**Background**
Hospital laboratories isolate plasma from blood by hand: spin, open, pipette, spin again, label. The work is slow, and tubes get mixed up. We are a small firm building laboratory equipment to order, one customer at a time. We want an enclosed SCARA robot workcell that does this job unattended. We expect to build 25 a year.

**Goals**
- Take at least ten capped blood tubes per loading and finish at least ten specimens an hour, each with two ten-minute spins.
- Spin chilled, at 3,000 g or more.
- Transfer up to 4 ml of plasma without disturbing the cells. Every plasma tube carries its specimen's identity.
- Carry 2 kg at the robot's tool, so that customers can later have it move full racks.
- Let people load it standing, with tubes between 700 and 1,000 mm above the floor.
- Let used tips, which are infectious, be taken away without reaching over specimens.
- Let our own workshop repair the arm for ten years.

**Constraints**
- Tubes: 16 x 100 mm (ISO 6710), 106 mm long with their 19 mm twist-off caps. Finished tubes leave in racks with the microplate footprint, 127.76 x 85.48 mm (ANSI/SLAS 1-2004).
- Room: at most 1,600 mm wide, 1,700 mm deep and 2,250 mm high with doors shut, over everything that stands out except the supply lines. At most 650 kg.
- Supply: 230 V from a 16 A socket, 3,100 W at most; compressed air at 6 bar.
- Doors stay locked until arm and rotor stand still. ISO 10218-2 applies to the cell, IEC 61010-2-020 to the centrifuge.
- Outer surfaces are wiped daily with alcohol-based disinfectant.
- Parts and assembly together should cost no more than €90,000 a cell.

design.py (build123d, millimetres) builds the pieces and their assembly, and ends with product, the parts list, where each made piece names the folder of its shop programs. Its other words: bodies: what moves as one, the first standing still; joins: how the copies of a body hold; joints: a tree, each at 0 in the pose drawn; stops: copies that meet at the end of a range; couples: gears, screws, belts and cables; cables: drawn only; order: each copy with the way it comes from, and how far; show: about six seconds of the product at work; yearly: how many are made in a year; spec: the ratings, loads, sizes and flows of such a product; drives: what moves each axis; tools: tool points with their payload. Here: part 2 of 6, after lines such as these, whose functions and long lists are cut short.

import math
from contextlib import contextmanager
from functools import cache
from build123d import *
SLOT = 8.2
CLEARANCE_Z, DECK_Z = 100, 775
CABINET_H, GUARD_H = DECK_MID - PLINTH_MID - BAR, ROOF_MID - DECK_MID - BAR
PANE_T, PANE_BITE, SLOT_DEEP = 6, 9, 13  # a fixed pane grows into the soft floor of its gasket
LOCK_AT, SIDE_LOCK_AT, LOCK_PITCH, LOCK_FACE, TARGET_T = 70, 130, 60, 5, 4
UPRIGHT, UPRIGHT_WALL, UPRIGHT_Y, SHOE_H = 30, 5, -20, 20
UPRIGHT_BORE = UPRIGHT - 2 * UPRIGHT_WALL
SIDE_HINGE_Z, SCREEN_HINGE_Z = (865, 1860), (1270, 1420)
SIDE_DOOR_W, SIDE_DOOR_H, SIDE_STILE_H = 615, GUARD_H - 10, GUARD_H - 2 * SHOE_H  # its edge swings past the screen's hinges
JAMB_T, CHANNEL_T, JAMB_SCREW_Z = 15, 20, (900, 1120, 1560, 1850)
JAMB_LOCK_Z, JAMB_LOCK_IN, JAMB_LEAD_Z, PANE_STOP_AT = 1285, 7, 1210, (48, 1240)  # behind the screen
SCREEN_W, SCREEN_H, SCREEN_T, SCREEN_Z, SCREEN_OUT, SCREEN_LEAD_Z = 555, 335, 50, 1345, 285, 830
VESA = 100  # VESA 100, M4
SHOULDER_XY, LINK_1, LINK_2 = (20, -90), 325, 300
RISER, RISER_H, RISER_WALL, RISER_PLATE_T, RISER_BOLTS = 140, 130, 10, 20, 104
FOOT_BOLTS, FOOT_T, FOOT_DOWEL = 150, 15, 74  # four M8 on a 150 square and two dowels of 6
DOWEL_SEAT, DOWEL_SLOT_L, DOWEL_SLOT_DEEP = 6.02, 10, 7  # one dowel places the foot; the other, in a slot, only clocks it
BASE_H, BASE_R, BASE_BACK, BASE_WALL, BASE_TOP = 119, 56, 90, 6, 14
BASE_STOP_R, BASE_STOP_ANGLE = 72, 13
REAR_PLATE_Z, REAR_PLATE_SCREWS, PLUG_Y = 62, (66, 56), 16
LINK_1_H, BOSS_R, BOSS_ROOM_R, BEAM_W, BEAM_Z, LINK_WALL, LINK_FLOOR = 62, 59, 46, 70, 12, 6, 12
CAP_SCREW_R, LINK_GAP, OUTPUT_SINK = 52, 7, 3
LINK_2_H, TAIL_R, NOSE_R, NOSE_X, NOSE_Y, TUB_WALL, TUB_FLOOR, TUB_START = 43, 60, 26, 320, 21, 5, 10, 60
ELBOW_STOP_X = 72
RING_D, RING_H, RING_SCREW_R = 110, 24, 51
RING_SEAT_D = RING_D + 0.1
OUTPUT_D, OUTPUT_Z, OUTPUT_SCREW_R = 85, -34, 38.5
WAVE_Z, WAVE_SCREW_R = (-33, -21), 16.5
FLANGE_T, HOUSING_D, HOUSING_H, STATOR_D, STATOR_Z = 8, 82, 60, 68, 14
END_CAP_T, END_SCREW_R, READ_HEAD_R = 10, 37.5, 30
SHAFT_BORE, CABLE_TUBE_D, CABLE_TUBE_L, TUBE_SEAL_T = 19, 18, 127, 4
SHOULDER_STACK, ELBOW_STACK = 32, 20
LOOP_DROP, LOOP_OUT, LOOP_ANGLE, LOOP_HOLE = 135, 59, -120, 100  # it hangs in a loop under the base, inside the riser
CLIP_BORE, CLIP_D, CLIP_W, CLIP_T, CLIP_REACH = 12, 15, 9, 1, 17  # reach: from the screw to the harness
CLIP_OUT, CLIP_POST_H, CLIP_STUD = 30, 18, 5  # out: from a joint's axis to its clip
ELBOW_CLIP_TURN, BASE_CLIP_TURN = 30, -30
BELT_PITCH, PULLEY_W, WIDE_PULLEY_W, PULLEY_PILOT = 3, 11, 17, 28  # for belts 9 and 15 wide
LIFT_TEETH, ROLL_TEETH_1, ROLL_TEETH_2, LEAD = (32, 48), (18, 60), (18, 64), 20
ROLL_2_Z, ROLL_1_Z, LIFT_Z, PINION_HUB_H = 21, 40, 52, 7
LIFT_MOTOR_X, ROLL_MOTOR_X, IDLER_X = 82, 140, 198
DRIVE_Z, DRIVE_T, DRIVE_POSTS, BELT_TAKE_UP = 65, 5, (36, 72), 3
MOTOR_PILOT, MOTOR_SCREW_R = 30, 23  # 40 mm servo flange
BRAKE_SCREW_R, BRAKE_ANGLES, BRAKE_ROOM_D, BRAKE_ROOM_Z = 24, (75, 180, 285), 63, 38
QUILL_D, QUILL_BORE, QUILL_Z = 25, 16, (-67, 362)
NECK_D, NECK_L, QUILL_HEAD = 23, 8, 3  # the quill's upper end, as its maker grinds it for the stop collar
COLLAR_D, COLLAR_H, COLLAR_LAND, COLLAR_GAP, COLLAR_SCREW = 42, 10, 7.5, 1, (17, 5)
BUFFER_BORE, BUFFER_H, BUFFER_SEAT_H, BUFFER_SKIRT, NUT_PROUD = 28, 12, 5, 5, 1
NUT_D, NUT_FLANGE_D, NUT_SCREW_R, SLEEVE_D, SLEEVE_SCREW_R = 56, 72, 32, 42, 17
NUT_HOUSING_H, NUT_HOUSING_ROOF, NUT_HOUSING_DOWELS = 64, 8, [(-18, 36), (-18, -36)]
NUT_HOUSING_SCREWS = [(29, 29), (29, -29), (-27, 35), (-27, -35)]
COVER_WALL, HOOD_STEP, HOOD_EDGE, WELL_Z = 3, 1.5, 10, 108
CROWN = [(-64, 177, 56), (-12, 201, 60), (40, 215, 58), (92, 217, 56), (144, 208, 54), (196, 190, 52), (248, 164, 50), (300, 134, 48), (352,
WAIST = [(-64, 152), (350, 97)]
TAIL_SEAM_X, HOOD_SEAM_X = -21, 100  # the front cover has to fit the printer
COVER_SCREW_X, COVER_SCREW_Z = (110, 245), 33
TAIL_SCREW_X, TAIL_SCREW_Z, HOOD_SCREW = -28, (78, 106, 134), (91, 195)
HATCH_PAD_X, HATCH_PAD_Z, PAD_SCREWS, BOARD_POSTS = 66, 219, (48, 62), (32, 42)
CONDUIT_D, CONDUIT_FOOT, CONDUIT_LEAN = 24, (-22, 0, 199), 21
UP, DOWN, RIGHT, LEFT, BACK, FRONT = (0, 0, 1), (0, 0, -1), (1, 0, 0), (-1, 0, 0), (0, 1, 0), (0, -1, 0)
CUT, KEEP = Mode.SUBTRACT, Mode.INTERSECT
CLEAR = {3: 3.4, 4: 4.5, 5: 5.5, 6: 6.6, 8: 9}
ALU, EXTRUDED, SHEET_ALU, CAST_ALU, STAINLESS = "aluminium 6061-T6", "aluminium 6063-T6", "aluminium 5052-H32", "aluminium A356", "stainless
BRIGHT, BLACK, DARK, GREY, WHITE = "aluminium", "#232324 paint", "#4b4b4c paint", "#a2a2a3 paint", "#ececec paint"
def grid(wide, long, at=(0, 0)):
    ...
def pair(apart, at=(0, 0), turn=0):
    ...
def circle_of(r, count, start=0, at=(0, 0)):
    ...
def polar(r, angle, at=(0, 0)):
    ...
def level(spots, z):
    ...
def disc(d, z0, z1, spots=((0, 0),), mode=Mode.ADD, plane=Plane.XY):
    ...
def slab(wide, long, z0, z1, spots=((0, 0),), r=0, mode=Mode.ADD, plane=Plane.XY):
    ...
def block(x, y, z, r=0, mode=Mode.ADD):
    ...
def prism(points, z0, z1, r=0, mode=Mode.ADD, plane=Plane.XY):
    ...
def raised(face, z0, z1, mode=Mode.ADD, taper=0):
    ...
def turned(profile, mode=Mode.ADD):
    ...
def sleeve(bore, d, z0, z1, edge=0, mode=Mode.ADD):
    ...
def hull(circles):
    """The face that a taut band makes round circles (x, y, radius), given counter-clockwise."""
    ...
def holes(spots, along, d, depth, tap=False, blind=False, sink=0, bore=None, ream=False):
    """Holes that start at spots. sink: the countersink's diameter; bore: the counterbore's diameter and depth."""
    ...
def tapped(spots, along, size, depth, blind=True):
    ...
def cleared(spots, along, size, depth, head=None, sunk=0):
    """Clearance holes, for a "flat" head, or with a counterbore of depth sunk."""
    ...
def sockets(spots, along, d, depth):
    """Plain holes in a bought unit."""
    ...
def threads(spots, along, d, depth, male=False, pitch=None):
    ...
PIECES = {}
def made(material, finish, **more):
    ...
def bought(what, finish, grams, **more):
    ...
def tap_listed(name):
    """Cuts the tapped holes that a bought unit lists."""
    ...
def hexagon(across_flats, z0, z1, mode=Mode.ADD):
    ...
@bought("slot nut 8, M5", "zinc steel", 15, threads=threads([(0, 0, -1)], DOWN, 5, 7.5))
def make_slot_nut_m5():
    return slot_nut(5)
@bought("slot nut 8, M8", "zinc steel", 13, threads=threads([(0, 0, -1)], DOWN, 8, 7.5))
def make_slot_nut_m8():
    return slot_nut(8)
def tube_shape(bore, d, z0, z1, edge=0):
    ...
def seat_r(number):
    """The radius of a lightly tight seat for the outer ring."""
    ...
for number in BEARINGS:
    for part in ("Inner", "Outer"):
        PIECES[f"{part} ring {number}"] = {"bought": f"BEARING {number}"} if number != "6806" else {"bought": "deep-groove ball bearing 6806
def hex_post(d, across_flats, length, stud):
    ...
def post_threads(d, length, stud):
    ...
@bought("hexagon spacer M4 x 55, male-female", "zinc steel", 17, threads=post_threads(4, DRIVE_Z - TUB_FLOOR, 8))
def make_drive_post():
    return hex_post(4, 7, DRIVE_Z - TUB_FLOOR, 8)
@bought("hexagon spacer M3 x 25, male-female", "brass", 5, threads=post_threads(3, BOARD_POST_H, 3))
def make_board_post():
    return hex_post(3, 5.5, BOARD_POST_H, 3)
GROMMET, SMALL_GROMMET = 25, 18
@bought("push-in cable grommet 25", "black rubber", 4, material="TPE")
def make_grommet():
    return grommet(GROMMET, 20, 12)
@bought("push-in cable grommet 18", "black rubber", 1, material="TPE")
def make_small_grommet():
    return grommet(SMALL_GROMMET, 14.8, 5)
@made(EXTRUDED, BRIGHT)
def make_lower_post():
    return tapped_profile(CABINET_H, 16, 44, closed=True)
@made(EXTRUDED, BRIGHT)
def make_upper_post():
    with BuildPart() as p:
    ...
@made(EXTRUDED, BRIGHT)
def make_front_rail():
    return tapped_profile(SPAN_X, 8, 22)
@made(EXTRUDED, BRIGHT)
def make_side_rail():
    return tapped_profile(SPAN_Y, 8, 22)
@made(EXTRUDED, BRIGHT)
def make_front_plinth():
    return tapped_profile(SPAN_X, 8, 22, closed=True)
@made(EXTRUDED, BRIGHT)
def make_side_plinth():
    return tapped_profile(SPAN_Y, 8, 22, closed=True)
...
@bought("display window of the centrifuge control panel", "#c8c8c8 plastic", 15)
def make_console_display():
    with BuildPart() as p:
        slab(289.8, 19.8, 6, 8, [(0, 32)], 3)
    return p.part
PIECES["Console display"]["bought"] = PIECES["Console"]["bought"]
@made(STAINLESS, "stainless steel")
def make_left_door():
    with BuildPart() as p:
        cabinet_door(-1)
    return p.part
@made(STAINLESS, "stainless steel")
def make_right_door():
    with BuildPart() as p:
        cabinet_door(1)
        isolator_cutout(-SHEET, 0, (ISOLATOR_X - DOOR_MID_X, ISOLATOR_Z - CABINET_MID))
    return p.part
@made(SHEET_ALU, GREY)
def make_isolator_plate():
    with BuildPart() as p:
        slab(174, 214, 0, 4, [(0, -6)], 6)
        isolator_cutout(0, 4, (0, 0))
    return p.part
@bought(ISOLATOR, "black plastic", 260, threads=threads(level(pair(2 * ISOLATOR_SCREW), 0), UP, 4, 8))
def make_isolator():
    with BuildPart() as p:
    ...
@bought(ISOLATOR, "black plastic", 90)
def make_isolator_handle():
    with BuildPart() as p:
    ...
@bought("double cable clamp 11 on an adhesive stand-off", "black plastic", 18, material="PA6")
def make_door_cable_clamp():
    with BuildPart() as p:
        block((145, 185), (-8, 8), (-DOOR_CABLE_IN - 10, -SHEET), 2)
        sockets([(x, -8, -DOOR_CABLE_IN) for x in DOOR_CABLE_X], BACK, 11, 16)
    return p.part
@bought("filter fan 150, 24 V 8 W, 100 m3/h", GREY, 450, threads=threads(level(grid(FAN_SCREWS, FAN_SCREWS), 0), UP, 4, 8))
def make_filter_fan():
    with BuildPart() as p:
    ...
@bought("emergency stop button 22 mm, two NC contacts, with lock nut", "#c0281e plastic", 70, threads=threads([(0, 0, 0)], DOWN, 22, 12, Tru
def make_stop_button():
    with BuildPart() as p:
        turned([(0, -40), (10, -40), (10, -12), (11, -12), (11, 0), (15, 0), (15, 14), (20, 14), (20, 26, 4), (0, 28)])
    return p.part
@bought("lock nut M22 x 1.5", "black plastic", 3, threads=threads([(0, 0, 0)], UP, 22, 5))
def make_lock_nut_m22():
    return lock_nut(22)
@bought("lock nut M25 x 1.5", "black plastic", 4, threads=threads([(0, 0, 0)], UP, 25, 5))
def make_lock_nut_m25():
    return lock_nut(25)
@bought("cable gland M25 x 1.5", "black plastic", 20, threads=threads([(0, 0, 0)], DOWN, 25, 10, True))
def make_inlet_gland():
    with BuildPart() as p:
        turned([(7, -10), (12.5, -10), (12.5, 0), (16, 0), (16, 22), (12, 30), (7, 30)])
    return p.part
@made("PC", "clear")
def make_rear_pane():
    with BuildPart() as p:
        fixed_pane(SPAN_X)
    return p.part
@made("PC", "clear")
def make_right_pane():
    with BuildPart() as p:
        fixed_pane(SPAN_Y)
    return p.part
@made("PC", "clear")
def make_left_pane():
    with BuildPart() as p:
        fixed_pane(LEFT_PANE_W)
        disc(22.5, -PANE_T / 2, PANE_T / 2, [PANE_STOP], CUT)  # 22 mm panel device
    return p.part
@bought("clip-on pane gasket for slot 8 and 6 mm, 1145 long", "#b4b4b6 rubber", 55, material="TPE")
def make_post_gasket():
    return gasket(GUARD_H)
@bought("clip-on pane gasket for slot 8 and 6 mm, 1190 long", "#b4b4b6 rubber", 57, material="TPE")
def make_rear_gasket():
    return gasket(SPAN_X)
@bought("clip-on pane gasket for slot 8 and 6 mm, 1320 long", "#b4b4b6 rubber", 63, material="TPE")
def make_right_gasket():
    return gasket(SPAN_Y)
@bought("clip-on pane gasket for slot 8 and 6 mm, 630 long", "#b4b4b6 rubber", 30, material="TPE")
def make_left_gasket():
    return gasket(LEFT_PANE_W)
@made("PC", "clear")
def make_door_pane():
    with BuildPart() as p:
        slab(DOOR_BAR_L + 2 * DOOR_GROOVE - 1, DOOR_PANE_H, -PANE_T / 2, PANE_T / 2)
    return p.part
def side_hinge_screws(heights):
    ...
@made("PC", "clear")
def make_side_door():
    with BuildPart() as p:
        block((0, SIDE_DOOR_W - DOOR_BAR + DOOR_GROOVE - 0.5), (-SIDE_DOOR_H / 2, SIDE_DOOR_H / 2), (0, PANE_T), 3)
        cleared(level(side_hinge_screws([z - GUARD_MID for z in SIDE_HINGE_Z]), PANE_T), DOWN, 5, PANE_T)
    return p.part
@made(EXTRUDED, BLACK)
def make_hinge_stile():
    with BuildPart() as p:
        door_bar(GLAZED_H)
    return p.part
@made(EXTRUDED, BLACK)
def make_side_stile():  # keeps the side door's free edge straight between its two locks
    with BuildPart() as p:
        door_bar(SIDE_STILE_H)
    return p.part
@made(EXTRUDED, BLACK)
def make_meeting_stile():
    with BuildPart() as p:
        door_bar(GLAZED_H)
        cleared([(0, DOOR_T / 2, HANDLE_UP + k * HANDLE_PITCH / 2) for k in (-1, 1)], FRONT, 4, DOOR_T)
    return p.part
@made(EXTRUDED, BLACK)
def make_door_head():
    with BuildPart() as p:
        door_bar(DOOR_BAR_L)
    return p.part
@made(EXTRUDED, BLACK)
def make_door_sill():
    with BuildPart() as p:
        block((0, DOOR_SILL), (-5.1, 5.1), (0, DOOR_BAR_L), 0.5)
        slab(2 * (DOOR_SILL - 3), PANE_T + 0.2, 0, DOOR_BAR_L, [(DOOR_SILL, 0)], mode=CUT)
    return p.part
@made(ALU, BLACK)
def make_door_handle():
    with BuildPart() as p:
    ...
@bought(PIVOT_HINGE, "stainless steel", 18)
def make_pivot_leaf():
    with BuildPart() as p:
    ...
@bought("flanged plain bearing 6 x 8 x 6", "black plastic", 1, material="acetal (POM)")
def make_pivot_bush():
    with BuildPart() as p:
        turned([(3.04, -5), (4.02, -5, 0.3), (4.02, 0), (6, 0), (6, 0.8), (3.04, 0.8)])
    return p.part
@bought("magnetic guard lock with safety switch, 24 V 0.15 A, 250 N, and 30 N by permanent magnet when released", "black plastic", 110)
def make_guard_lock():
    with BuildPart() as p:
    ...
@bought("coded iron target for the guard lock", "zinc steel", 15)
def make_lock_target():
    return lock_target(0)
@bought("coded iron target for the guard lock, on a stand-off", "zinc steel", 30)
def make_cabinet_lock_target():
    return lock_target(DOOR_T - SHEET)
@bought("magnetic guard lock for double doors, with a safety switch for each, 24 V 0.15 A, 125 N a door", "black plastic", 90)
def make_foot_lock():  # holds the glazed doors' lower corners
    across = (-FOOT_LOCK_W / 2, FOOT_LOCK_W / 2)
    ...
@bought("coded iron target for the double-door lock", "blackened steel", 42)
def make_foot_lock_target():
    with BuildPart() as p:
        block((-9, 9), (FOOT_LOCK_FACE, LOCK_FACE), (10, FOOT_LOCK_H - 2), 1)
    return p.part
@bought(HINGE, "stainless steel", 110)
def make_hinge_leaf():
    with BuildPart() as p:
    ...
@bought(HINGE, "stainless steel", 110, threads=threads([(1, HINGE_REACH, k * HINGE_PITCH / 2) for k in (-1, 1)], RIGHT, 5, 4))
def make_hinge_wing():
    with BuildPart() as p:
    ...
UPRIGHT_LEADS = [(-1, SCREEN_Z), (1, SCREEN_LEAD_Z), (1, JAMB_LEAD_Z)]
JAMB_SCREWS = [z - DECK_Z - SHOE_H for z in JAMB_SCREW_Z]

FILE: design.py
@made(EXTRUDED, BLACK)
def make_upright():
    with BuildPart() as p:
        slab(UPRIGHT, UPRIGHT, 0, GUARD_H - 2 * SHOE_H)
        slab(UPRIGHT_BORE, UPRIGHT_BORE, 0, GUARD_H - 2 * SHOE_H, mode=CUT)
        tapped([(-UPRIGHT / 2, 0, z - DECK_Z - SHOE_H) for _, z in side_hinge_screws(SCREEN_HINGE_Z)], RIGHT, 5, UPRIGHT_WALL, blind=False)
        for side, z in UPRIGHT_LEADS:
            holes([(side * UPRIGHT / 2, 0, z - DECK_Z - SHOE_H)], (-side, 0, 0), SMALL_GROMMET, UPRIGHT_WALL)  # for cables
        for side, size in ((-1, 5), (1, 3)):
            tapped([(0, side * UPRIGHT / 2, z) for z in JAMB_SCREWS], (0, -side, 0), size, UPRIGHT_WALL, blind=False)
    return p.part


@made(EXTRUDED, BLACK)
def make_jamb():  # flat bar 30 x 15 between the upright and the side door
    with BuildPart() as p:
        block((-UPRIGHT / 2, UPRIGHT / 2), (-JAMB_T, 0), (0, SIDE_STILE_H))
        cleared([(0, -JAMB_T, z) for z in JAMB_SCREWS], BACK, 5, JAMB_T, "flat")
        tapped([(JAMB_LOCK_IN, -JAMB_T, z) for _, z in pair(LOCK_PITCH, (0, JAMB_LOCK_Z - DECK_Z - SHOE_H), 90)], BACK, 5, JAMB_T, blind=False)
    return p.part


@made(EXTRUDED, BRIGHT)
def make_pane_channel():  # holds the left pane's edge at the upright
    floor = CHANNEL_T - SLOT_DEEP
    with BuildPart() as p:
        block((-UPRIGHT / 2, UPRIGHT / 2), (0, CHANNEL_T), (0, SIDE_STILE_H))
        block((-SLOT / 2, SLOT / 2), (floor, CHANNEL_T), (0, SIDE_STILE_H), mode=CUT)
        cleared([(0, floor, z) for z in JAMB_SCREWS], FRONT, 3, floor, "flat")
    return p.part


@made(ALU, BRIGHT)
def make_upright_shoe():
    with BuildPart() as p:
        slab(UPRIGHT, UPRIGHT, 0, SHOE_H, r=2)
        slab(UPRIGHT_BORE - 0.4, UPRIGHT_BORE - 0.4, SHOE_H, SHOE_H + 12, r=3)
        slab(4.5, SLOT - 0.2, -3.5, 0, pair(UPRIGHT - 4.5), 1)  # keys in the slot take a push on the screen
        cleared([(0, 0, SHOE_H + 12)], DOWN, 5, SHOE_H + 12, sunk=SHOE_H + 2)
    return p.part


@made(ALU, BRIGHT)
def make_screen_arm():
    with BuildPart() as p:
        prism([(-3, -125), (60, -125), (SCREEN_OUT + 65, -65), (SCREEN_OUT + 65, 65), (60, 125), (-3, 125)], 0, 6, 2)
        cleared(level(side_hinge_screws([z - SCREEN_Z for z in SCREEN_HINGE_Z]), 6), DOWN, 5, 6, "flat")
        cleared(level(grid(VESA, VESA, (SCREEN_OUT, 0)), 0), UP, 4, 6)
    return p.part


TOUCHSCREEN = "touch panel 24 inch, 24 V 45 W, VESA 100"


@bought(TOUCHSCREEN, "#8c8c8e paint", 5200, threads=threads(level(grid(VESA, VESA), 0), UP, 4, 10))
def make_screen_case():
    with BuildPart() as p:
        slab(SCREEN_W - 16, SCREEN_H - 20, 0, 22, r=14)
        chamfer(p.edges().group_by(Axis.Z)[0], 8)
        slab(SCREEN_W - 5, SCREEN_H - 5, 22, SCREEN_T - 14, r=8)
        slab(SCREEN_W, SCREEN_H, SCREEN_T - 14, SCREEN_T, r=8)
        slab(SCREEN_W - 8, SCREEN_H - 8, SCREEN_T - 3, SCREEN_T, r=5, mode=CUT)
        tap_listed("Screen case")
    return p.part


@bought(TOUCHSCREEN, "#2c2c2e plastic", 300)
def make_screen_bezel():
    with BuildPart() as p:
        slab(SCREEN_W - 8, SCREEN_H - 8, SCREEN_T - 3, SCREEN_T, r=5)
        slab(470, 258, SCREEN_T - 3, SCREEN_T, mode=CUT)
    return p.part


@bought(TOUCHSCREEN, "#989ca2 plastic", 900)
def make_screen_glass():
    with BuildPart() as p:
        slab(470, 258, SCREEN_T - 3, SCREEN_T - 0.5)
    return p.part


# ================================================================ arm: riser, base and links
RISER_PLATE_Z = DECK_Z + RISER_H
FOOT_SPAN = (-88, 98), (-88, 88)
SCANNER_SCREWS = pair(44, (-48, 118))


@made(ALU, DARK)
def make_riser():
    with BuildPart() as p:
        slab(RISER, RISER, 0, RISER_H, r=RISER_WALL)
        slab(RISER - 2 * RISER_WALL, RISER - 2 * RISER_WALL, 0, RISER_H, mode=CUT)
        slab(26, 64, -RISER / 2, RISER_WALL - RISER / 2, [(-12, RISER_H - 42)], 7, CUT, Plane.YZ)
        holes([(-20, -RISER / 2, RISER_H - 15)], BACK, 12, RISER_WALL)
    return p.part


@made(ALU, DARK)
def make_riser_plate():
    with BuildPart() as p:
        block(FOOT_SPAN[0], (-95, 132), (0, RISER_PLATE_T), 10)
        disc(LOOP_HOLE, 0, RISER_PLATE_T, mode=CUT)
        tapped(level(grid(RISER_BOLTS, RISER_BOLTS) + grid(FOOT_BOLTS, FOOT_BOLTS), RISER_PLATE_T), DOWN, 8, RISER_PLATE_T, blind=False)
        holes(level(pair(2 * FOOT_DOWEL, turn=90), RISER_PLATE_T), DOWN, 6, RISER_PLATE_T, ream=True)
        cleared(level(SCANNER_SCREWS, 0), UP, 4, RISER_PLATE_T)
    return p.part


def base_plan(grow=0, back=BASE_BACK):
    return hull([(0, 0, BASE_R + grow), (back - 14, 14 - BASE_R, 14 + grow), (back - 14, BASE_R - 14, 14 + grow)])


BASE_STOPS = [polar(BASE_STOP_R, k * BASE_STOP_ANGLE) for k in (-1, 1)]
BASE_DRAFT, CAST_FILLET = 1, 3
BASE_SPREAD = BASE_H * math.tan(math.radians(BASE_DRAFT))


def base_body(top):
    """Stands on the foot, with stock at the back for the rear plate's face."""
    raised(base_plan(BASE_SPREAD, BASE_BACK + 1.5), 0, top, taper=BASE_DRAFT)


def base_room():
    with BuildPart() as room:
        raised(base_plan(BASE_SPREAD - BASE_WALL), 0, BASE_H - BASE_TOP, taper=1.5)
        fillet(room.edges().group_by(Axis.Z)[-1], CAST_FILLET)
    return room.part


def round_into_foot(part):
    fillet(part.faces().filter_by(Axis.Z).filter_by_position(Axis.Z, FOOT_T - 1, FOOT_T + 1)[0].inner_wires()[0].edges(), CAST_FILLET)


@made(CAST_ALU, "#2e2e30 paint")
def make_base():
    with BuildPart() as p:
        block(*FOOT_SPAN, (0, FOOT_T), 10)
        base_body(BASE_H)
        round_into_foot(p)
        add(base_room(), mode=CUT)
        disc(HOUSING_D + 0.04, BASE_H - BASE_TOP - 1, BASE_H, mode=CUT)
        block((BASE_BACK, BASE_BACK + 5), (-60, 60), (REAR_PLATE_Z - 36, BASE_H), mode=CUT)
        slab(60, 44, BASE_BACK - 12, BASE_BACK, [(0, REAR_PLATE_Z)], 7, CUT, Plane.YZ)
        tapped(level(circle_of(RING_SCREW_R, 8, 22.5), BASE_H), DOWN, 4, 9.5)
        tapped(level(BASE_STOPS, BASE_H), DOWN, 10, BASE_TOP, blind=False)
        cleared(level(grid(FOOT_BOLTS, FOOT_BOLTS), 0), UP, 8, FOOT_T)
        holes([(0, -FOOT_DOWEL, 0)], UP, DOWEL_SEAT, FOOT_T, ream=True)
        holes([(0, FOOT_DOWEL, 0)], UP, 5, FOOT_T)
        with BuildSketch():
            with Locations((0, FOOT_DOWEL)):
                SlotOverall(DOWEL_SLOT_L, DOWEL_SEAT, rotation=90)
        extrude(amount=DOWEL_SLOT_DEEP, mode=CUT)
        tapped([(BASE_BACK, y, z) for y, z in grid(*REAR_PLATE_SCREWS, (0, REAR_PLATE_Z))], LEFT, 3, 7, blind=False)
    return p.part


@made(SHEET_ALU, BRIGHT)
def make_rear_plate():
    with BuildPart() as p:
        slab(78, 68, 0, 3, r=5)
        disc(22.2, 0, 3, pair(2 * PLUG_Y, (0, 5)), CUT)
        cleared(level(grid(*REAR_PLATE_SCREWS), 3), DOWN, 3, 3)
    return p.part


@bought("keyed round connector M22, 20 poles, with its plug", "zinc steel", 70, threads=threads([(0, 0, 0)], DOWN, 22, 10, True))
def make_arm_plug():
    with BuildPart() as p:
        turned([(5, -10), (11, -10), (11, 0), (13, 0), (13, 14), (9, 20), (5, 20)])
    return p.part


@bought("round lock nut M22 x 1.5", "zinc steel", 5, threads=threads([(0, 0, 0)], UP, 22, 4))
def make_plug_nut():
    return tube_shape(22, 26, 0, 4)


@bought("encoder battery, lithium 3.6 V, with fuse, blocking diode, leads and adhesive holder", "#2a58a8 plastic", 14)
def make_encoder_battery():
    with BuildPart() as p:
        slab(34, 10, 0, 14, r=2)
    return p.part


def stop_bolt(thread, stud, d, high):
    with BuildPart() as p:
        turned([(0, -stud), (thread / 2, -stud, 0.6), (thread / 2, 0), (d / 2, 0), (d / 2, high, 1), (0, high)])
        hexagon(thread - 1, high - 5, high, CUT)
    return p.part


@bought("rubber-faced stop bolt M10, 22 x 68", "black rubber", 180, material="steel", threads=threads([(0, 0, 0)], DOWN, 10, 14, True))
def make_shoulder_stop():  # meets the first link's beam at 127 degrees
    return stop_bolt(10, 14, 22, 68)


@bought("rubber-faced stop bolt M6, 14 x 27", "black rubber", 30, material="steel", threads=threads([(0, 0, 0)], DOWN, 6, 9, True))
def make_elbow_stop():  # meets it at 144 degrees
    return stop_bolt(6, 9, 14, 27)


BOSSES = [(0, 0), (LINK_1, 0)]
NIPPLE_ANGLE, NIPPLE_Z = -50, 32
LINK_CLIP_POST = (CLIP_OUT, CLIP_REACH, LINK_FLOOR)


def link_1_room(grow=0, prints=0):
    """The cored room: open upward at the shoulder and downward at the elbow."""
    disc(2 * BOSS_ROOM_R, LINK_FLOOR + grow, LINK_1_H + prints, BOSSES[:1])
    disc(2 * BOSS_ROOM_R, -prints, LINK_1_H - LINK_FLOOR - grow, BOSSES[1:])
    slab(BEAM_W - 2 * LINK_WALL, LINK_1_H - BEAM_Z - 2 * LINK_WALL - 8, 0, LINK_1, [(0, (LINK_1_H + BEAM_Z) / 2 - 4)], 6, plane=Plane.YZ)


def round_into_bosses(part):
    ends = [edge for edge in part.edges() if edge.bounding_box().size.X < BOSS_R / 2 and BOSS_R / 2 < edge.center().X < LINK_1 - BOSS_R / 2]
    fillet([edge for edge in ends if BEAM_Z - 1 < edge.bounding_box().min.Z and edge.bounding_box().max.Z < LINK_1_H - 7], CAST_FILLET + 1)


@made(CAST_ALU, BRIGHT)
def make_first_link():
    with BuildPart() as room:
        link_1_room()
    with BuildPart() as p:
        disc(2 * BOSS_R, 0, LINK_1_H, BOSSES)
        slab(BEAM_W, LINK_1_H - BEAM_Z - 8, 0, LINK_1, [(0, (LINK_1_H + BEAM_Z) / 2 - 4)], 8, plane=Plane.YZ)
        round_into_bosses(p)
        add(room.part, mode=CUT)
        disc(OUTPUT_D + 0.04, 0, OUTPUT_SINK, BOSSES[:1], CUT)
        disc(OUTPUT_D + 0.04, LINK_1_H - OUTPUT_SINK, LINK_1_H, BOSSES[1:], CUT)
        for boss, z, way in zip(BOSSES, (OUTPUT_SINK, LINK_1_H - OUTPUT_SINK), (UP, DOWN)):
            cleared(level(circle_of(OUTPUT_SCREW_R, 8, 0, boss), z), way, 4, LINK_FLOOR - OUTPUT_SINK)
            holes([(*boss, z)], way, CABLE_TUBE_D + 0.05, LINK_FLOOR - OUTPUT_SINK, ream=True)
        tapped(level(circle_of(CAP_SCREW_R, 4, 45), LINK_1_H), DOWN, 3, 8)
        tapped(level(circle_of(CAP_SCREW_R, 4, 45, BOSSES[1]), 0), UP, 3, 8)
        tapped([LINK_CLIP_POST], DOWN, 3, CLIP_STUD + 1)  # blind, as the reducer's seal lies under it
        tapped([(*polar(BOSS_R, NIPPLE_ANGLE, BOSSES[1]), NIPPLE_Z)], (*polar(-1, NIPPLE_ANGLE), 0), 6, BOSS_R - BOSS_ROOM_R + 1, blind=False)
    return p.part


@bought("purge-air fitting M6 with sealing thread and cap", "stainless steel", 12, threads=threads([(0, 0, 0)], DOWN, 6, 8, True))
def make_purge_fitting():
    with BuildPart() as p:
        turned([(0, -8), (3, -8, 0.6), (3, 0), (7, 0), (7, 8), (5, 8), (5, 18), (8, 18), (8, 26, 1.5), (0, 26)])
    return p.part


@made(SHEET_ALU, BRIGHT)
def make_link_cap():
    with BuildPart() as p:
        disc(2 * BOSS_R - 2, 0, 3)
        cleared(level(circle_of(CAP_SCREW_R, 4, 45), 3), DOWN, 3, 3, "flat")
    return p.part


@made(STAINLESS, "stainless steel")
def make_cable_tube():  # keeps the cables off the motor's shaft
    return tube_shape(CABLE_TUBE_D - 2, CABLE_TUBE_D, 0, CABLE_TUBE_L)


def link_2_plan(inset=0):
    return hull([(0, 0, TAIL_R - inset), (NOSE_X, -NOSE_Y, NOSE_R - inset), (NOSE_X, NOSE_Y, NOSE_R - inset)])


FLANK = math.degrees(math.atan2(NOSE_Y, NOSE_X) + math.acos((TAIL_R - NOSE_R) / math.hypot(NOSE_X, NOSE_Y)))  # which way the left flank faces


def on_flank(x, z, side, inset=0):
    """A point on the second link's outline, and the way out of it there."""
    angle = FLANK if x > 0 else math.degrees(math.acos(x / (TAIL_R - inset)))
    nx, ny = polar(1, angle)
    return (x, side * (TAIL_R - inset - x * nx) / ny, z), (nx, side * ny, 0)


def tub_plan(inset=0):
    corner = 12
    y = on_flank(TUB_START + corner, 0, 1, TUB_WALL + corner)[0][1]
    nose = NOSE_R - TUB_WALL - inset
    return hull([(TUB_START + corner, y, corner - inset), (TUB_START + corner, -y, corner - inset), (NOSE_X, -NOSE_Y, nose), (NOSE_X, NOSE_Y, nose)])


DRIVE_POST_SPOTS = [spot for x in (LIFT_MOTOR_X, ROLL_MOTOR_X, IDLER_X) for spot in grid(*DRIVE_POSTS, (x, 0))]
QUILL_XY = (LINK_2, 0)

@made(CAST_ALU, WHITE)
def make_second_link():
    with BuildPart() as p:
        raised(link_2_plan(), 0, LINK_2_H)
        raised(tub_plan(), TUB_FLOOR, LINK_2_H, CUT)
        disc(RING_SEAT_D, 0, RING_H + FLANGE_T, mode=CUT)
        disc(HOUSING_D + 2, 0, LINK_2_H, mode=CUT)
        disc(NUT_D + 0.04, 0, TUB_FLOOR, [QUILL_XY], CUT)
        disc(BRAKE_ROOM_D, BRAKE_ROOM_Z, LINK_2_H, [(LIFT_MOTOR_X, 0)], CUT)
        tapped(level(circle_of(RING_SCREW_R, 8, 22.5), LINK_2_H), DOWN, 4, LINK_2_H - RING_H - FLANGE_T, blind=False)
        fixings = DRIVE_POST_SPOTS + circle_of(NUT_SCREW_R, 4, 0, QUILL_XY) + [(LINK_2 + x, y) for x, y in NUT_HOUSING_SCREWS]
        tapped(level(fixings, 0), UP, 4, TUB_FLOOR, blind=False)
        holes([(LINK_2 + x, y, 0) for x, y in NUT_HOUSING_DOWELS], UP, 3, TUB_FLOOR, ream=True)
        tapped([(ELBOW_STOP_X, 0, 0)], UP, 6, TUB_FLOOR, blind=False)
        for spot, out in (on_flank(x, COVER_SCREW_Z, side) for x in COVER_SCREW_X for side in (-1, 1)):
            cleared([spot], tuple(-Vector(out)), 3, TUB_WALL + 0.5)
    return p.part


# ================================================================ arm: joint cartridge
REDUCER = "strain wave reducer, size 25, hollow, with crossed-roller bearing"


@bought(REDUCER, "blackened steel", 640)
def make_flexspline():
    with BuildPart() as p:
        turned([(RING_D / 2, -RING_H, 0.5), (RING_D / 2, 0), (44.1, 0), (44.1, -1.2), (42, -1.2), (42, 0), (38, 0), (38, -2.5), (30.6, -2.5), (30.6, WAVE_Z[0]),
                (31.2, WAVE_Z[0]), (31.2, -3.5), (43.1, -3.5), (43.1, -11), (41, -13.5), (43.1, -16), (43.1, -RING_H)])
        sockets(level(circle_of(RING_SCREW_R, 8, 22.5), 0), DOWN, CLEAR[4], RING_H)
    return p.part


@bought(REDUCER, "steel", 520, threads=threads(level(circle_of(OUTPUT_SCREW_R, 8), OUTPUT_Z), UP, 4, 10))
def make_circular_spline():
    with BuildPart() as p:
        turned([(31.25, OUTPUT_Z), (OUTPUT_D / 2, OUTPUT_Z, 0.5), (OUTPUT_D / 2, -RING_H), (43.05, -RING_H), (43.05, -16), (40.95, -13.5), (43.05, -11), (43.05, -4), (31.25, -4)])
        sleeve(65.6, 69.8, OUTPUT_Z, OUTPUT_Z + 1.2, mode=CUT)
        tap_listed("Circular spline")
    return p.part


@bought(REDUCER, "steel", 150)
def make_wave_generator():
    with BuildPart() as p:
        sleeve(25.02, 61.1, *WAVE_Z, 0.3)
        holes(level(circle_of(WAVE_SCREW_R, 4), WAVE_Z[0]), UP, CLEAR[3], 12, bore=(6, 5))
    return p.part


PIECES["Flange seal"] = {"bought": "ORING 84x1.5", "material": "rubber NBR"}
PIECES["Output seal"] = {"bought": "ORING 66x1.5", "material": "rubber NBR"}


def o_ring(bore, cord=1.5):
    with BuildPart() as p:
        Torus((bore + cord) / 2, cord / 2)
    return p.part


def make_flange_seal():
    return o_ring(84)


def make_output_seal():
    return o_ring(66)


@bought("shaft seal 18 x 25 x 4", "black rubber", 2, material="rubber NBR")
def make_tube_seal():  # keeps the reducer's grease out of the hollow shaft
    lip = CABLE_TUBE_D / 2 - 0.1
    with BuildPart() as p:
        turned([(12.6, 0), (11, 0), (11, 2.8), (10.4, 2.8), (10.4, 0.4), (lip + 0.5, 0.4), (lip, 1.2), (lip + 1, TUBE_SEAL_T), (12.6, TUBE_SEAL_T, 0.4)])
    return p.part


REAR_BEARING_Z = HOUSING_H + END_CAP_T - 7
SHAFT_END = HOUSING_H + END_CAP_T + 8


@made("alloy steel 42CrMo4", "steel")
def make_rotor_shaft():
    nose = WAVE_Z[0] + TUBE_SEAL_T + 0.5
    with BuildPart() as p:
        turned([(SHAFT_BORE / 2, nose, 0.5), (12.5, nose, 0.5), (12.5, WAVE_Z[1]), (20.5, WAVE_Z[1], 0.3), (20.5, -13, 0.3), (16.5, -13), (16.5, 0), (15.005, 0), (15.005, 9), (14.98, 10),
                (14.98, 50, 0.5), (14.2, 50), (14.2, REAR_BEARING_Z), (12.505, REAR_BEARING_Z), (12.505, SHAFT_END, 0.5), (SHAFT_BORE / 2, SHAFT_END, 0.5)])
        tapped(level(circle_of(WAVE_SCREW_R, 4), WAVE_Z[1]), UP, 3, 6)
    return p.part


@made(ALU, BLACK)
def make_motor_housing():
    with BuildPart() as p:
        turned([(seat_r("6806"), -2, 0.5), (37.98, -2, 0.5), (37.98, 0), (RING_D / 2 - 0.15, 0, 0.3), (RING_D / 2 - 0.15, FLANGE_T, 0.5), (HOUSING_D / 2, FLANGE_T), (HOUSING_D / 2, HOUSING_H, 0.5), (STATOR_D / 2 + 0.02, HOUSING_H, 0.5),
                (STATOR_D / 2 + 0.02, STATOR_Z), (32, STATOR_Z), (32, 10), (19, 10), (19, 7), (seat_r("6806"), 7)])
        cleared(level(circle_of(RING_SCREW_R, 8, 22.5), 0), UP, 4, FLANGE_T)
        tapped(level(circle_of(END_SCREW_R, 4, 45), HOUSING_H), DOWN, 3, 8)
    return p.part


READ_HEAD_SCREWS = pair(14, (READ_HEAD_R, 0), 90)
LEAD_HOLE = (-26, 0)
BRIDGE_POSTS, BRIDGE_POST_H, BRIDGE_T, BUSH_D, BUSH_L = pair(60, turn=90), 10, 10, 20, 5
BRIDGE_TOP, GUIDE_BORE, GUIDE_D = HOUSING_H + END_CAP_T + BRIDGE_POST_H + BRIDGE_T, 15, 17
BRIDGE_CLIP_POSTS = [polar(CLIP_REACH, turn + 90, polar(CLIP_OUT, turn)) for turn in (ELBOW_CLIP_TURN, ELBOW_CLIP_TURN + 180)]  # one is used: the bridge fits either way round


@made(ALU, BLACK)
def make_motor_cap():
    with BuildPart() as p:
        turned([(16.5, -3), (STATOR_D / 2, -3, 0.5), (STATOR_D / 2, 0), (HOUSING_D / 2 - 0.5, 0), (HOUSING_D / 2 - 0.5, END_CAP_T, 0.5), (seat_r("6805"), END_CAP_T, 0.5), (seat_r("6805"), END_CAP_T - 7), (16.5, END_CAP_T - 7)])
        cleared(level(circle_of(END_SCREW_R, 4, 45), END_CAP_T), DOWN, 3, END_CAP_T)
        holes([(*LEAD_HOLE, END_CAP_T)], DOWN, 7, END_CAP_T + 3)
        tapped(level(READ_HEAD_SCREWS + BRIDGE_POSTS, END_CAP_T), DOWN, 3, 7)
    return p.part


@bought("hexagon spacer M3 x 10, male-female", "brass", 2, threads=post_threads(3, BRIDGE_POST_H, 6))
def make_bridge_post():
    return hex_post(3, 5.5, BRIDGE_POST_H, 6)


@made(ALU, BRIGHT)
def make_cable_bridge():  # centres the cable tube's free end, and carries the harness's guide bush and clip
    with BuildPart() as p:
        slab(44, 70, 0, BRIDGE_T, r=5)
        disc(GUIDE_D, 0, BRIDGE_T, mode=CUT)
        disc(BUSH_D, 0, BUSH_L, mode=CUT)
        cleared(level(BRIDGE_POSTS, BRIDGE_T), DOWN, 3, BRIDGE_T, "flat")
        tapped(level(BRIDGE_CLIP_POSTS, BRIDGE_T), DOWN, 3, CLIP_STUD + 1)
    return p.part


@bought("plain bearing 18 x 20 x 5", "#c8b860 plastic", 1, material="acetal (POM)")
def make_tube_bush():
    return tube_shape(CABLE_TUBE_D + 0.1, BUSH_D + 0.08, 0, BUSH_L, 0.3)


@bought("flanged plain bearing 15 x 17 x 5", "#c8b860 plastic", 1, material="acetal (POM)")
def make_guide_bush():  # the cables turn and slide in it, clear of the tube's edge
    bore, seat = GUIDE_BORE / 2, GUIDE_D / 2 + 0.04
    with BuildPart() as p:
        turned([(bore, -4, 0.3), (seat, -4, 0.3), (seat, 0), (11.5, 0), (11.5, 1), (bore, 1, 0.5)])
    return p.part


@bought("hexagon spacer M3 x 18, male-female", "zinc steel", 3, threads=post_threads(3, CLIP_POST_H, CLIP_STUD))
def make_clip_post():
    return hex_post(3, 5.5, CLIP_POST_H, CLIP_STUD)


CLIP_AXIS = (-CLIP_REACH, CLIP_D / 2)


@bought("rubber-lined cable clip 12, band 9, for M3", "zinc steel", 4)
def make_harness_clip():  # ends a twisting length, so the plugs take no twist
    with BuildPart() as p:
        block((-CLIP_W / 2, CLIP_W / 2), (-CLIP_REACH, CLIP_W / 2), (0, CLIP_T))
        disc(CLIP_D, -CLIP_W / 2, CLIP_W / 2, [CLIP_AXIS], plane=Plane.YZ)
        disc(CLIP_BORE, -CLIP_W / 2, CLIP_W / 2, [CLIP_AXIS], CUT, Plane.YZ)
        disc(CLEAR[3], 0, CLIP_T, mode=CUT)
    return p.part


SHOULDER_MOTOR, ELBOW_MOTOR = "frameless servo motor 68, 230 V 400 W, 1.27 N m", "frameless servo motor 68, 230 V 200 W, 0.64 N m"


@bought(SHOULDER_MOTOR, "copper", 520)
def make_shoulder_stator():
    return tube_shape(40, STATOR_D, 0, SHOULDER_STACK)


@bought(SHOULDER_MOTOR, "steel", 115)
def make_shoulder_rotor():
    return tube_shape(30, 39, 0, SHOULDER_STACK)


@bought(ELBOW_MOTOR, "copper", 330)
def make_elbow_stator():
    return tube_shape(40, STATOR_D, 0, ELBOW_STACK)


@bought(ELBOW_MOTOR, "steel", 72)
def make_elbow_rotor():
    return tube_shape(30, 39, 0, ELBOW_STACK)


ENCODER = "multi-turn absolute ring encoder 20 bit, battery-backed, bore 25, 5 V"


@bought(ENCODER, "steel", 35)
def make_encoder_ring():
    with BuildPart() as p:
        turned([(12.53, 0), (14.2, 0), (14.2, 3), (22, 3), (22, 8), (12.53, 8)])
    return p.part


@bought(ENCODER, "black plastic", 8)
def make_read_head():
    with BuildPart() as p:
        block((22.5, 35), (-11, 11), (0, 7), 1)
        sockets(level(READ_HEAD_SCREWS, 0), UP, CLEAR[3], 7)
    return p.part


# ================================================================ arm: lift and roll drives
BALL_SCREW = "ball screw spline 25 x 20 with rotating nuts"


def pulley_r(teeth):
    """Over the teeth: the belt's cords run 0.38 further out."""
    return BELT_PITCH * teeth / (2 * math.pi) - 0.38


def pulley(teeth, wide, flange=0):
    """A toothed wheel with round-bottomed grooves that flare toward the rim."""
    r = pulley_r(teeth)
    with BuildSketch(Plane.XY.offset(flange)) as wheel:
        Circle(r)
        with PolarLocations(0, teeth):
            add(hull([(r - 0.4, 0, 0.8), (r + 1.6, 0, 1.4)]), mode=CUT)
    extrude(wheel.sketch, wide - 2 * flange)
    if flange:
        disc(2 * r + 4, 0, flange)
        disc(2 * r + 4, wide - flange, wide)


def nut_pulley(teeth, wide):
    with BuildPart() as p:
        pulley(teeth, wide)
        disc(PULLEY_PILOT + 0.03, 0, wide, mode=CUT)
        sockets(level(circle_of(SLEEVE_SCREW_R, 4, 45), 0), UP, CLEAR[3], wide)
    return p.part


@bought("timing pulley 3GT, 64 teeth, for belt 15, bore 28, four holes", BRIGHT, 98)
def make_roll_pulley():
    return nut_pulley(ROLL_TEETH_2[1], WIDE_PULLEY_W)


@bought("timing pulley 3M, 48 teeth, for belt 9, bore 28, four holes", BRIGHT, 26)
def make_lift_pulley():
    return nut_pulley(LIFT_TEETH[1], PULLEY_W)


@bought("timing pulley 3M, 60 teeth, for belt 9, bore 10", BRIGHT, 69)
def make_idler_pulley():
    with BuildPart() as p:
        pulley(ROLL_TEETH_1[1], PULLEY_W)
        disc(10, 0, PULLEY_W, mode=CUT)
    return p.part


PINION_HUB_D = 14


@bought("steel timing pulley 3GT, 18 teeth, flanged, for belt 15, bore 8, with cross hole 3", "blackened steel", 27)
def make_idler_pinion():
    with BuildPart() as p:
        pulley(ROLL_TEETH_2[0], WIDE_PULLEY_W, 0.7)
        disc(PINION_HUB_D, -PINION_HUB_H, 0)
        disc(8.02, -PINION_HUB_H, WIDE_PULLEY_W, mode=CUT)
        sockets([(PINION_HUB_D / 2, 0, -PINION_HUB_H / 2)], LEFT, 3, PINION_HUB_D)
    return p.part


SHAFT_FLAT = 3.5


def pulley_thread(teeth):
    return threads([(pulley_r(teeth), 0, PULLEY_W / 2)], LEFT, 3, pulley_r(teeth) - SHAFT_FLAT + 0.2)


def flanged_pulley(name, teeth):
    with BuildPart() as p:
        pulley(teeth, PULLEY_W, 0.7)
        disc(8.04, 0, PULLEY_W, mode=CUT)
        tap_listed(name)
    return p.part


@bought("timing pulley 3M, 18 teeth, flanged, bore 8, for a set screw", BRIGHT, 6, threads=pulley_thread(ROLL_TEETH_1[0]))
def make_pinion_pulley():
    return flanged_pulley("Pinion pulley", ROLL_TEETH_1[0])


@bought("timing pulley 3M, 32 teeth, flanged, bore 8, for a set screw", BRIGHT, 20, threads=pulley_thread(LIFT_TEETH[0]))
def make_motor_pulley():
    return flanged_pulley("Motor pulley", LIFT_TEETH[0])


def timing_belt(teeth, apart, pulley_w=PULLEY_W):
    with BuildPart() as p:
        for back, mode in ((1.2, Mode.ADD), (0, CUT)):
            raised(hull([(0, 0, pulley_r(teeth[0]) + back), (apart, 0, pulley_r(teeth[1]) + back)]), 1, pulley_w - 1, mode)
    return p.part


@bought("timing belt 558-3M-9", "black rubber", 12, material="rubber")
def make_lift_belt():
    return timing_belt(LIFT_TEETH, LINK_2 - LIFT_MOTOR_X)


@bought("timing belt 240-3M-9", "black rubber", 5, material="rubber")
def make_first_roll_belt():
    return timing_belt(ROLL_TEETH_1, IDLER_X - ROLL_MOTOR_X)


@bought("timing belt 333-3GT-15", "black rubber", 13, material="rubber")
def make_second_roll_belt():
    return timing_belt(ROLL_TEETH_2, LINK_2 - IDLER_X, WIDE_PULLEY_W)


MOTOR_SCREWS = pair(2 * MOTOR_SCREW_R, turn=135)
BRAKE_SCREWS = [polar(BRAKE_SCREW_R, angle) for angle in BRAKE_ANGLES]
DRIVE_TOP = DRIVE_Z + DRIVE_T


@made(ALU, BRIGHT)
def make_drive_plate():
    with BuildPart() as p:
        slab(56, 86, 0, DRIVE_T, r=4)
        disc(MOTOR_PILOT + 0.3, 0, DRIVE_T, mode=CUT)
        with BuildSketch():
            with Locations(*grid(*DRIVE_POSTS)):
                SlotOverall(4.6 + 2 * BELT_TAKE_UP, 4.6)  # tensions the belt
        extrude(amount=DRIVE_T, mode=CUT)
        tapped(level(MOTOR_SCREWS + BRAKE_SCREWS, DRIVE_T), DOWN, 4, DRIVE_T, blind=False)
    return p.part


SERVO = "AC servo motor 40, 230 V 100 W, 0.32 N m, with battery-backed multi-turn encoder"


@bought(SERVO, "black paint", 400)
def make_servo_case(longer=0):
    with BuildPart() as p:
        slab(40, 40, 0, 5, r=2)
        prism([(20, 7), (7, 20), (-7, 20), (-20, 7), (-20, -7), (-7, -20), (7, -20), (20, -7)], 5, 62 + longer, 2)
        disc(38, 62 + longer, 80 + longer)
        block((-7, 7), (18, 28), (50, 76), 2)
        disc(MOTOR_PILOT, -2.5, 0)
        disc(8.06, -2.5, 8, mode=CUT)
        disc(18.06, 8, 55, mode=CUT)
        sockets(level(MOTOR_SCREWS, 0), UP, CLEAR[4], 5)
    return p.part


@bought(SERVO, "steel", 100)
def make_servo_rotor():
    with BuildPart() as p:
        turned([(0, ROLL_1_Z - DRIVE_TOP), (4, ROLL_1_Z - DRIVE_TOP, 0.4), (4, 8.03), (9, 8.03), (9, 54.97), (0, 54.97)])
        block((SHAFT_FLAT, 5), (-4, 4), (ROLL_1_Z - DRIVE_TOP, -6), mode=CUT)
    return p.part


BRAKED_SERVO, BUILT_IN_BRAKE_L = "AC servo motor 40, 230 V 100 W, 0.32 N m, with built-in spring-applied brake 24 V 6 W, 0.32 N m, and battery-backed multi-turn encoder", 40


@bought(BRAKED_SERVO, "black paint", 580)
def make_braked_servo_case():  # keeps the quill from turning, and so from sinking, without power
    return make_servo_case(BUILT_IN_BRAKE_L)


@bought(BRAKED_SERVO, "steel", 120)
def make_braked_servo_rotor():
    return make_servo_rotor()


BRAKE = "spring-applied brake 24 V 6 W, 0.6 N m, with square hub"


@bought(BRAKE, "blackened steel", 210)
def make_lift_brake():
    with BuildPart() as p:
        disc(56, -20, -14)
        disc(38, -36, -20)
        disc(7, -14, 0, BRAKE_SCREWS)
        disc(20, -26, -14, mode=CUT)
        sockets(level(BRAKE_SCREWS, 0), DOWN, CLEAR[4], 20)
    return p.part


@bought(BRAKE, "steel", 12)
def make_brake_hub():
    with BuildPart() as p:
        slab(14, 14, -25, -15, r=1)
        disc(8.04, -25, -15, mode=CUT)
        block((SHAFT_FLAT + 0.02, 4.2), (-2.2, 2.2), (-25, -15))
    return p.part


IDLER_BEARINGS = (-4, 19)
IDLER_SHAFT_TOP = IDLER_BEARINGS[1] + 6.1  # just proud of the upper ring: the washer seats on the shaft, and leaves the balls unloaded


@made(ALU, BRIGHT)
def make_idler_housing():
    (low, high), seat = IDLER_BEARINGS, seat_r("6900")
    with BuildPart() as p:
        turned([(seat, low, 0.4), (MOTOR_PILOT / 2, low, 0.4), (MOTOR_PILOT / 2, 0), (27.5, 0), (27.5, 5, 0.4), (15, 5), (15, high + 6, 0.4), (seat, high + 6, 0.4), (seat, high), (9.5, high), (9.5, low + 6), (seat, low + 6)])
        cleared(level(MOTOR_SCREWS, 5), DOWN, 4, 5)
    return p.part


@made("alloy steel 42CrMo4", "steel")
def make_idler_shaft():
    low, top = IDLER_BEARINGS[0], IDLER_SHAFT_TOP
    end, step, collar = (z - DRIVE_TOP for z in (ROLL_2_Z - PINION_HUB_H, ROLL_2_Z + WIDE_PULLEY_W, ROLL_1_Z + PULLEY_W))
    with BuildPart() as p:
        turned([(0, end), (4, end, 0.4), (4, step), (5.015, step, 0.4), (5.015, collar), (6.5, collar), (6.5, low), (5.003, low), (5.003, top, 0.4), (0, top)])
        holes([(4, 0, end + PINION_HUB_H / 2)], LEFT, 3, 8, ream=True)
        tapped([(0, 0, top)], DOWN, 5, 10)
    return p.part


@bought("clamp washer 5.3 x 13 x 1.5", "steel", 1)
def make_clamp_washer():
    return tube_shape(5.3, 13, 0, 1.5)


@bought(BALL_SCREW, "#b4b4b6 paint", 950, material="steel", threads=threads([(0, 0, QUILL_Z[1])], DOWN, 18, 16, pitch=1))
def make_quill():
    with BuildPart() as p:
        sleeve(QUILL_BORE, QUILL_D, *QUILL_Z, 0.5)
        block((QUILL_D / 2 - 1, QUILL_D), (-8, 8), (QUILL_Z[0] + 6, QUILL_Z[0] + 22), mode=CUT)
        sleeve(NECK_D, QUILL_D + 1, QUILL_Z[1] - QUILL_HEAD - NECK_L, QUILL_Z[1] - QUILL_HEAD, mode=CUT)
        tap_listed("Quill")
    return p.part


BALL_R, BALL_CIRCLE_R, BALL_ROWS = 2.5, 22, (-7, 7)

def ball_rows(mid, play=0):
    with Locations(*[(0, 0, mid + z) for z in BALL_ROWS]):
        Torus(BALL_CIRCLE_R, BALL_R + play, mode=CUT if play else Mode.ADD)


@bought(BALL_SCREW, "steel", 30)
def make_nut_bearing():
    """Two rows of balls in their cage."""
    with BuildPart() as p:
        sleeve(2 * BALL_CIRCLE_R - 1, 2 * BALL_CIRCLE_R + 1, *BALL_ROWS)
        ball_rows(0)
    return p.part


def nut_ring(z0, z1, flange):
    """The outer ring of a nut's angular-contact bearing."""
    with BuildPart() as p:
        turned([(BALL_CIRCLE_R + 1, z0), (NUT_D / 2, z0, 1), (NUT_D / 2, z1), (BALL_CIRCLE_R + 1, z1)])
        sleeve(NUT_D - 2, NUT_FLANGE_D, flange, flange + 6)
        ball_rows((z0 + z1) / 2, 0.02)
        sockets(level(circle_of(NUT_SCREW_R, 4), flange), UP, CLEAR[4], 6)
    return p.part


def nut_sleeve(name, z0, z1, mid, pilot):
    """pilot: the heights of the spigot that centres its pulley."""
    with BuildPart() as p:
        turned([(QUILL_D / 2 + 0.02, z0), (SLEEVE_D / 2, z0, 0.5), (SLEEVE_D / 2, z1, 0.5), (QUILL_D / 2 + 0.02, z1)])
        sleeve(QUILL_D + 0.04, PULLEY_PILOT, *pilot)
        ball_rows(mid, 0.02)
        tap_listed(name)
    return p.part


NUT_HOUSING_TOP = TUB_FLOOR + NUT_HOUSING_H
SPLINE_RING, SCREW_RING = (-22, TUB_FLOOR + 6), (NUT_HOUSING_TOP - NUT_HOUSING_ROOF, 95)


@bought(BALL_SCREW, "steel", 280)
def make_spline_ring():
    return nut_ring(*SPLINE_RING, TUB_FLOOR)


@bought(BALL_SCREW, "steel", 300, threads=threads(level(circle_of(SLEEVE_SCREW_R, 4, 45), ROLL_2_Z), DOWN, 3, 10))
def make_spline_nut():
    return nut_sleeve("Spline nut", SPLINE_RING[0] - 2, ROLL_2_Z, sum(SPLINE_RING) / 2, (ROLL_2_Z, ROLL_2_Z + 3))


@bought(BALL_SCREW, "steel", 260)
def make_screw_ring():
    return nut_ring(*SCREW_RING, NUT_HOUSING_TOP)


@bought(BALL_SCREW, "steel", 270, threads=threads(level(circle_of(SLEEVE_SCREW_R, 4, 45), LIFT_Z + PULLEY_W), UP, 3, 7))
def make_screw_nut():
    face = LIFT_Z + PULLEY_W
    return nut_sleeve("Screw nut", face, SCREW_RING[1] + NUT_PROUD, sum(SCREW_RING) / 2, (face - 3, face))


@made(ALU, BRIGHT)
def make_nut_housing():
    room = NUT_HOUSING_H - NUT_HOUSING_ROOF
    with BuildPart() as p:
        raised(hull([(-32, 36, 4), (-32, -36, 4), (20, -21, 19), (20, 21, 19)]), 0, NUT_HOUSING_H)
        disc(NUT_FLANGE_D + 2, 0, room, mode=CUT)
        block((-40, 0), (-30.5, 30.5), (0, room), mode=CUT)
        disc(NUT_D + 0.04, room, NUT_HOUSING_H, mode=CUT)
        for z, way in ((0, UP), (NUT_HOUSING_H, DOWN)):
            cleared(level(NUT_HOUSING_SCREWS, z), way, 4, NUT_HOUSING_H / 2 + 1)
        holes(level(NUT_HOUSING_DOWELS, 0), UP, 3.02, 8, blind=True, ream=True)  # line the screw nut up with the spline nut
        tapped(level(circle_of(NUT_SCREW_R, 4), NUT_HOUSING_H), DOWN, 4, NUT_HOUSING_ROOF, blind=False)
    return p.part


@made(ALU, BRIGHT)
def make_buffer_seat():
    """Stands on the screw nut's fixed ring, and carries the buffer clear of the turning nut."""
    bore, ring, rim, recess, relief = BUFFER_BORE / 2, NUT_D / 2 + 0.05, NUT_D / 2 + 2, COLLAR_D / 2 + 0.2, BALL_CIRCLE_R + 1
    with BuildPart() as p:
        turned([(bore, NUT_PROUD + 1, 0.3), (relief, NUT_PROUD + 1), (relief, 0), (ring, 0), (ring, -BUFFER_SKIRT, 0.5), (rim, -BUFFER_SKIRT, 0.3),
                (rim, BUFFER_SEAT_H + 1, 0.5), (recess, BUFFER_SEAT_H + 1, 0.3), (recess, BUFFER_SEAT_H), (bore, BUFFER_SEAT_H, 0.3)])
    return p.part


@bought("polyurethane buffer ring 28 x 42 x 12, 80 Shore A", "black rubber", 11, material="TPU")
def make_lift_buffer():  # the stop collar meets it just past the lift's lowest point
    return tube_shape(BUFFER_BORE, COLLAR_D, 0, BUFFER_H)


@made(ALU, BRIGHT)
def make_stop_collar():
    """One of two like halves. Two screws clamp them on the quill's neck, against its head."""
    bore, head, rim, (x, seat), z = NECK_D / 2, QUILL_D / 2 + 0.2, COLLAR_D / 2, COLLAR_SCREW, COLLAR_H / 2
    with BuildPart() as p:
        turned([(bore, 0, 0.3), (rim, 0, 0.5), (rim, COLLAR_H, 0.5), (head, COLLAR_H, 0.3), (head, COLLAR_LAND), (bore, COLLAR_LAND)])
        block((-COLLAR_D, COLLAR_D), (-COLLAR_D, COLLAR_GAP / 2), (0, COLLAR_H), mode=CUT)
        holes([(x, rim, z)], FRONT, CLEAR[4], rim - COLLAR_GAP / 2, bore=(7.5, rim - seat))
        tapped([(-x, COLLAR_GAP / 2, z)], BACK, 4, 15, blind=False)
    return p.part


# ================================================================ arm: covers
def hood_roof(wall):
    """The hood's crowned top and rounded shoulders, about as wide as the link."""
    sections = []
    for x, top, half in CROWN:
        half, top, edge = half - wall, top - 1.15 * wall, HOOD_EDGE - wall
        with BuildSketch(Plane.YZ.offset(x)) as section:
            Polygon((-half, 0), (half, 0), (half, top), (-half, top), align=None)
            fillet(section.vertices().group_by(Axis.Y)[-1], edge)
        sections.append(section.sketch.face().outer_wire())
    return Solid.make_loft(sections)


@cache
def cover_body(wall):
    """The outside of the cover, or with a wall the room in it."""
    with BuildPart() as hood:
        raised(link_2_plan(HOOD_STEP + wall), LINK_2_H + 10, 240)
        add(hood_roof(wall), mode=KEEP)
    with BuildPart() as p:
        raised(link_2_plan(wall), LINK_2_H - wall, 240)
        prism([(WAIST[0][0], 0), (WAIST[1][0], 0), *[(x, z - wall) for x, z in WAIST[::-1]]], -TAIL_R - 1, TAIL_R + 1, mode=KEEP, plane=Plane.XZ)
        add(hood.part)
    return p.part


def lining(outer, inner, x, z):
    """A piece of a band that follows the link's outline, on both sides."""
    with BuildPart() as p:
        raised(link_2_plan(outer) - link_2_plan(inner), *z)
        block(x, (-TAIL_R, TAIL_R), z, mode=KEEP)
    return p.part


CONDUIT_SEAT = Pos(CONDUIT_FOOT) * Rot(0, -CONDUIT_LEAN, 0)
CONDUIT_SEAT_T = 7


@cache
def whole_cover():
    with BuildPart() as well:
        disc(54, WELL_Z, 160, [QUILL_XY])
        add(hood_roof(1), mode=KEEP)
    with BuildPart() as p:
        add(cover_body(0))
        add(cover_body(COVER_WALL), mode=CUT)
        slab(62, 78, HATCH_PAD_Z - 13, HATCH_PAD_Z, [(HATCH_PAD_X, 0)], 6)
        slab(44, 54, HATCH_PAD_Z - 14, HATCH_PAD_Z, [(HATCH_PAD_X, 0)], 3, CUT)
        disc(2.3, HATCH_PAD_Z - 11, HATCH_PAD_Z, grid(*PAD_SCREWS, (HATCH_PAD_X, 0)), CUT)
        disc(44, -CONDUIT_SEAT_T, 0, plane=Plane(CONDUIT_SEAT))
        disc(25.3, -20, 5, mode=CUT, plane=Plane(CONDUIT_SEAT))
        add(well.part)
        disc(48, WELL_Z, 170, [QUILL_XY], CUT)  # open below, round the lift's buffer
    return p.part


def behind_seam(gap):
    """The rear cover's share: the tail, and the hood as far as its seam."""
    waist = lambda x: WAIST[0][1] + (x - WAIST[0][0]) * (WAIST[1][1] - WAIST[0][1]) / (WAIST[1][0] - WAIST[0][0]) + 0.5 - gap
    tail, hood = TAIL_SEAM_X + gap, HOOD_SEAM_X + gap
    return [(-70, 0), (tail, 0), (tail, waist(tail)), (hood, waist(hood)), (hood, 250), (-70, 250)]


def lap_screws():
    return [on_flank(x, z, side, HOOD_STEP * (x > 0)) for x, z in [(TAIL_SCREW_X, z) for z in TAIL_SCREW_Z] + [HOOD_SCREW] for side in (-1, 1)]


@made("PA12", "white plastic")
def make_front_cover():
    (hood_x, hood_z), lap = HOOD_SCREW, (TAIL_SCREW_Z[0] - 7, TAIL_SCREW_Z[-1] + 7)
    with BuildPart() as crease:
        add(lining(-1, 0.8, (-20, 245), (55, 130)))
        prism([(-20, 126), (53, 105), (149, 83), (245, 60), (149, 80), (53, 101), (-20, 122)], -TAIL_R - 1, TAIL_R + 1, mode=KEEP, plane=Plane.XZ)
    with BuildPart() as p:
        add(whole_cover())
        prism(behind_seam(0.3), -TAIL_R - 1, TAIL_R + 1, mode=CUT, plane=Plane.XZ)
        add(crease.part, mode=CUT)
        for x in COVER_SCREW_X:
            add(lining(TUB_WALL + 0.2, TUB_WALL + 6.5, (x - 6, x + 6), (COVER_SCREW_Z - 6, LINK_2_H + 10)))
            add(lining(1, TUB_WALL + 1, (x - 6, x + 6), (LINK_2_H, LINK_2_H + 10)))
        add(lining(COVER_WALL + 0.2, 11, (TAIL_SCREW_X - 5, TAIL_SEAM_X + 4), lap))
        add(lining(1, 6, (TAIL_SEAM_X + 0.3, TAIL_SEAM_X + 4), lap))
        add(lining(HOOD_STEP + COVER_WALL + 0.2, 13, (hood_x - 6, HOOD_SEAM_X + 10), (hood_z - 6, hood_z + 6)))
        add(lining(HOOD_STEP + 1, 7, (HOOD_SEAM_X + 0.3, HOOD_SEAM_X + 10), (hood_z - 6, hood_z + 6)))
        for spot, out in [on_flank(x, COVER_SCREW_Z, side) for x in COVER_SCREW_X for side in (-1, 1)] + lap_screws():
            sockets([spot], -Vector(out), 2.3, 16)
    return p.part


@made("PA12", "white plastic")
def make_rear_cover():
    with BuildPart() as p:
        add(whole_cover())
        prism(behind_seam(0), -TAIL_R - 1, TAIL_R + 1, mode=KEEP, plane=Plane.XZ)
        for spot, out in lap_screws():
            sockets([Vector(spot) + Vector(out)], -Vector(out), CLEAR[3], 6)
    return p.part


BUTTON_AT, AIR_PORTS = (11, 0), pair(20, (-14, 0), 90)
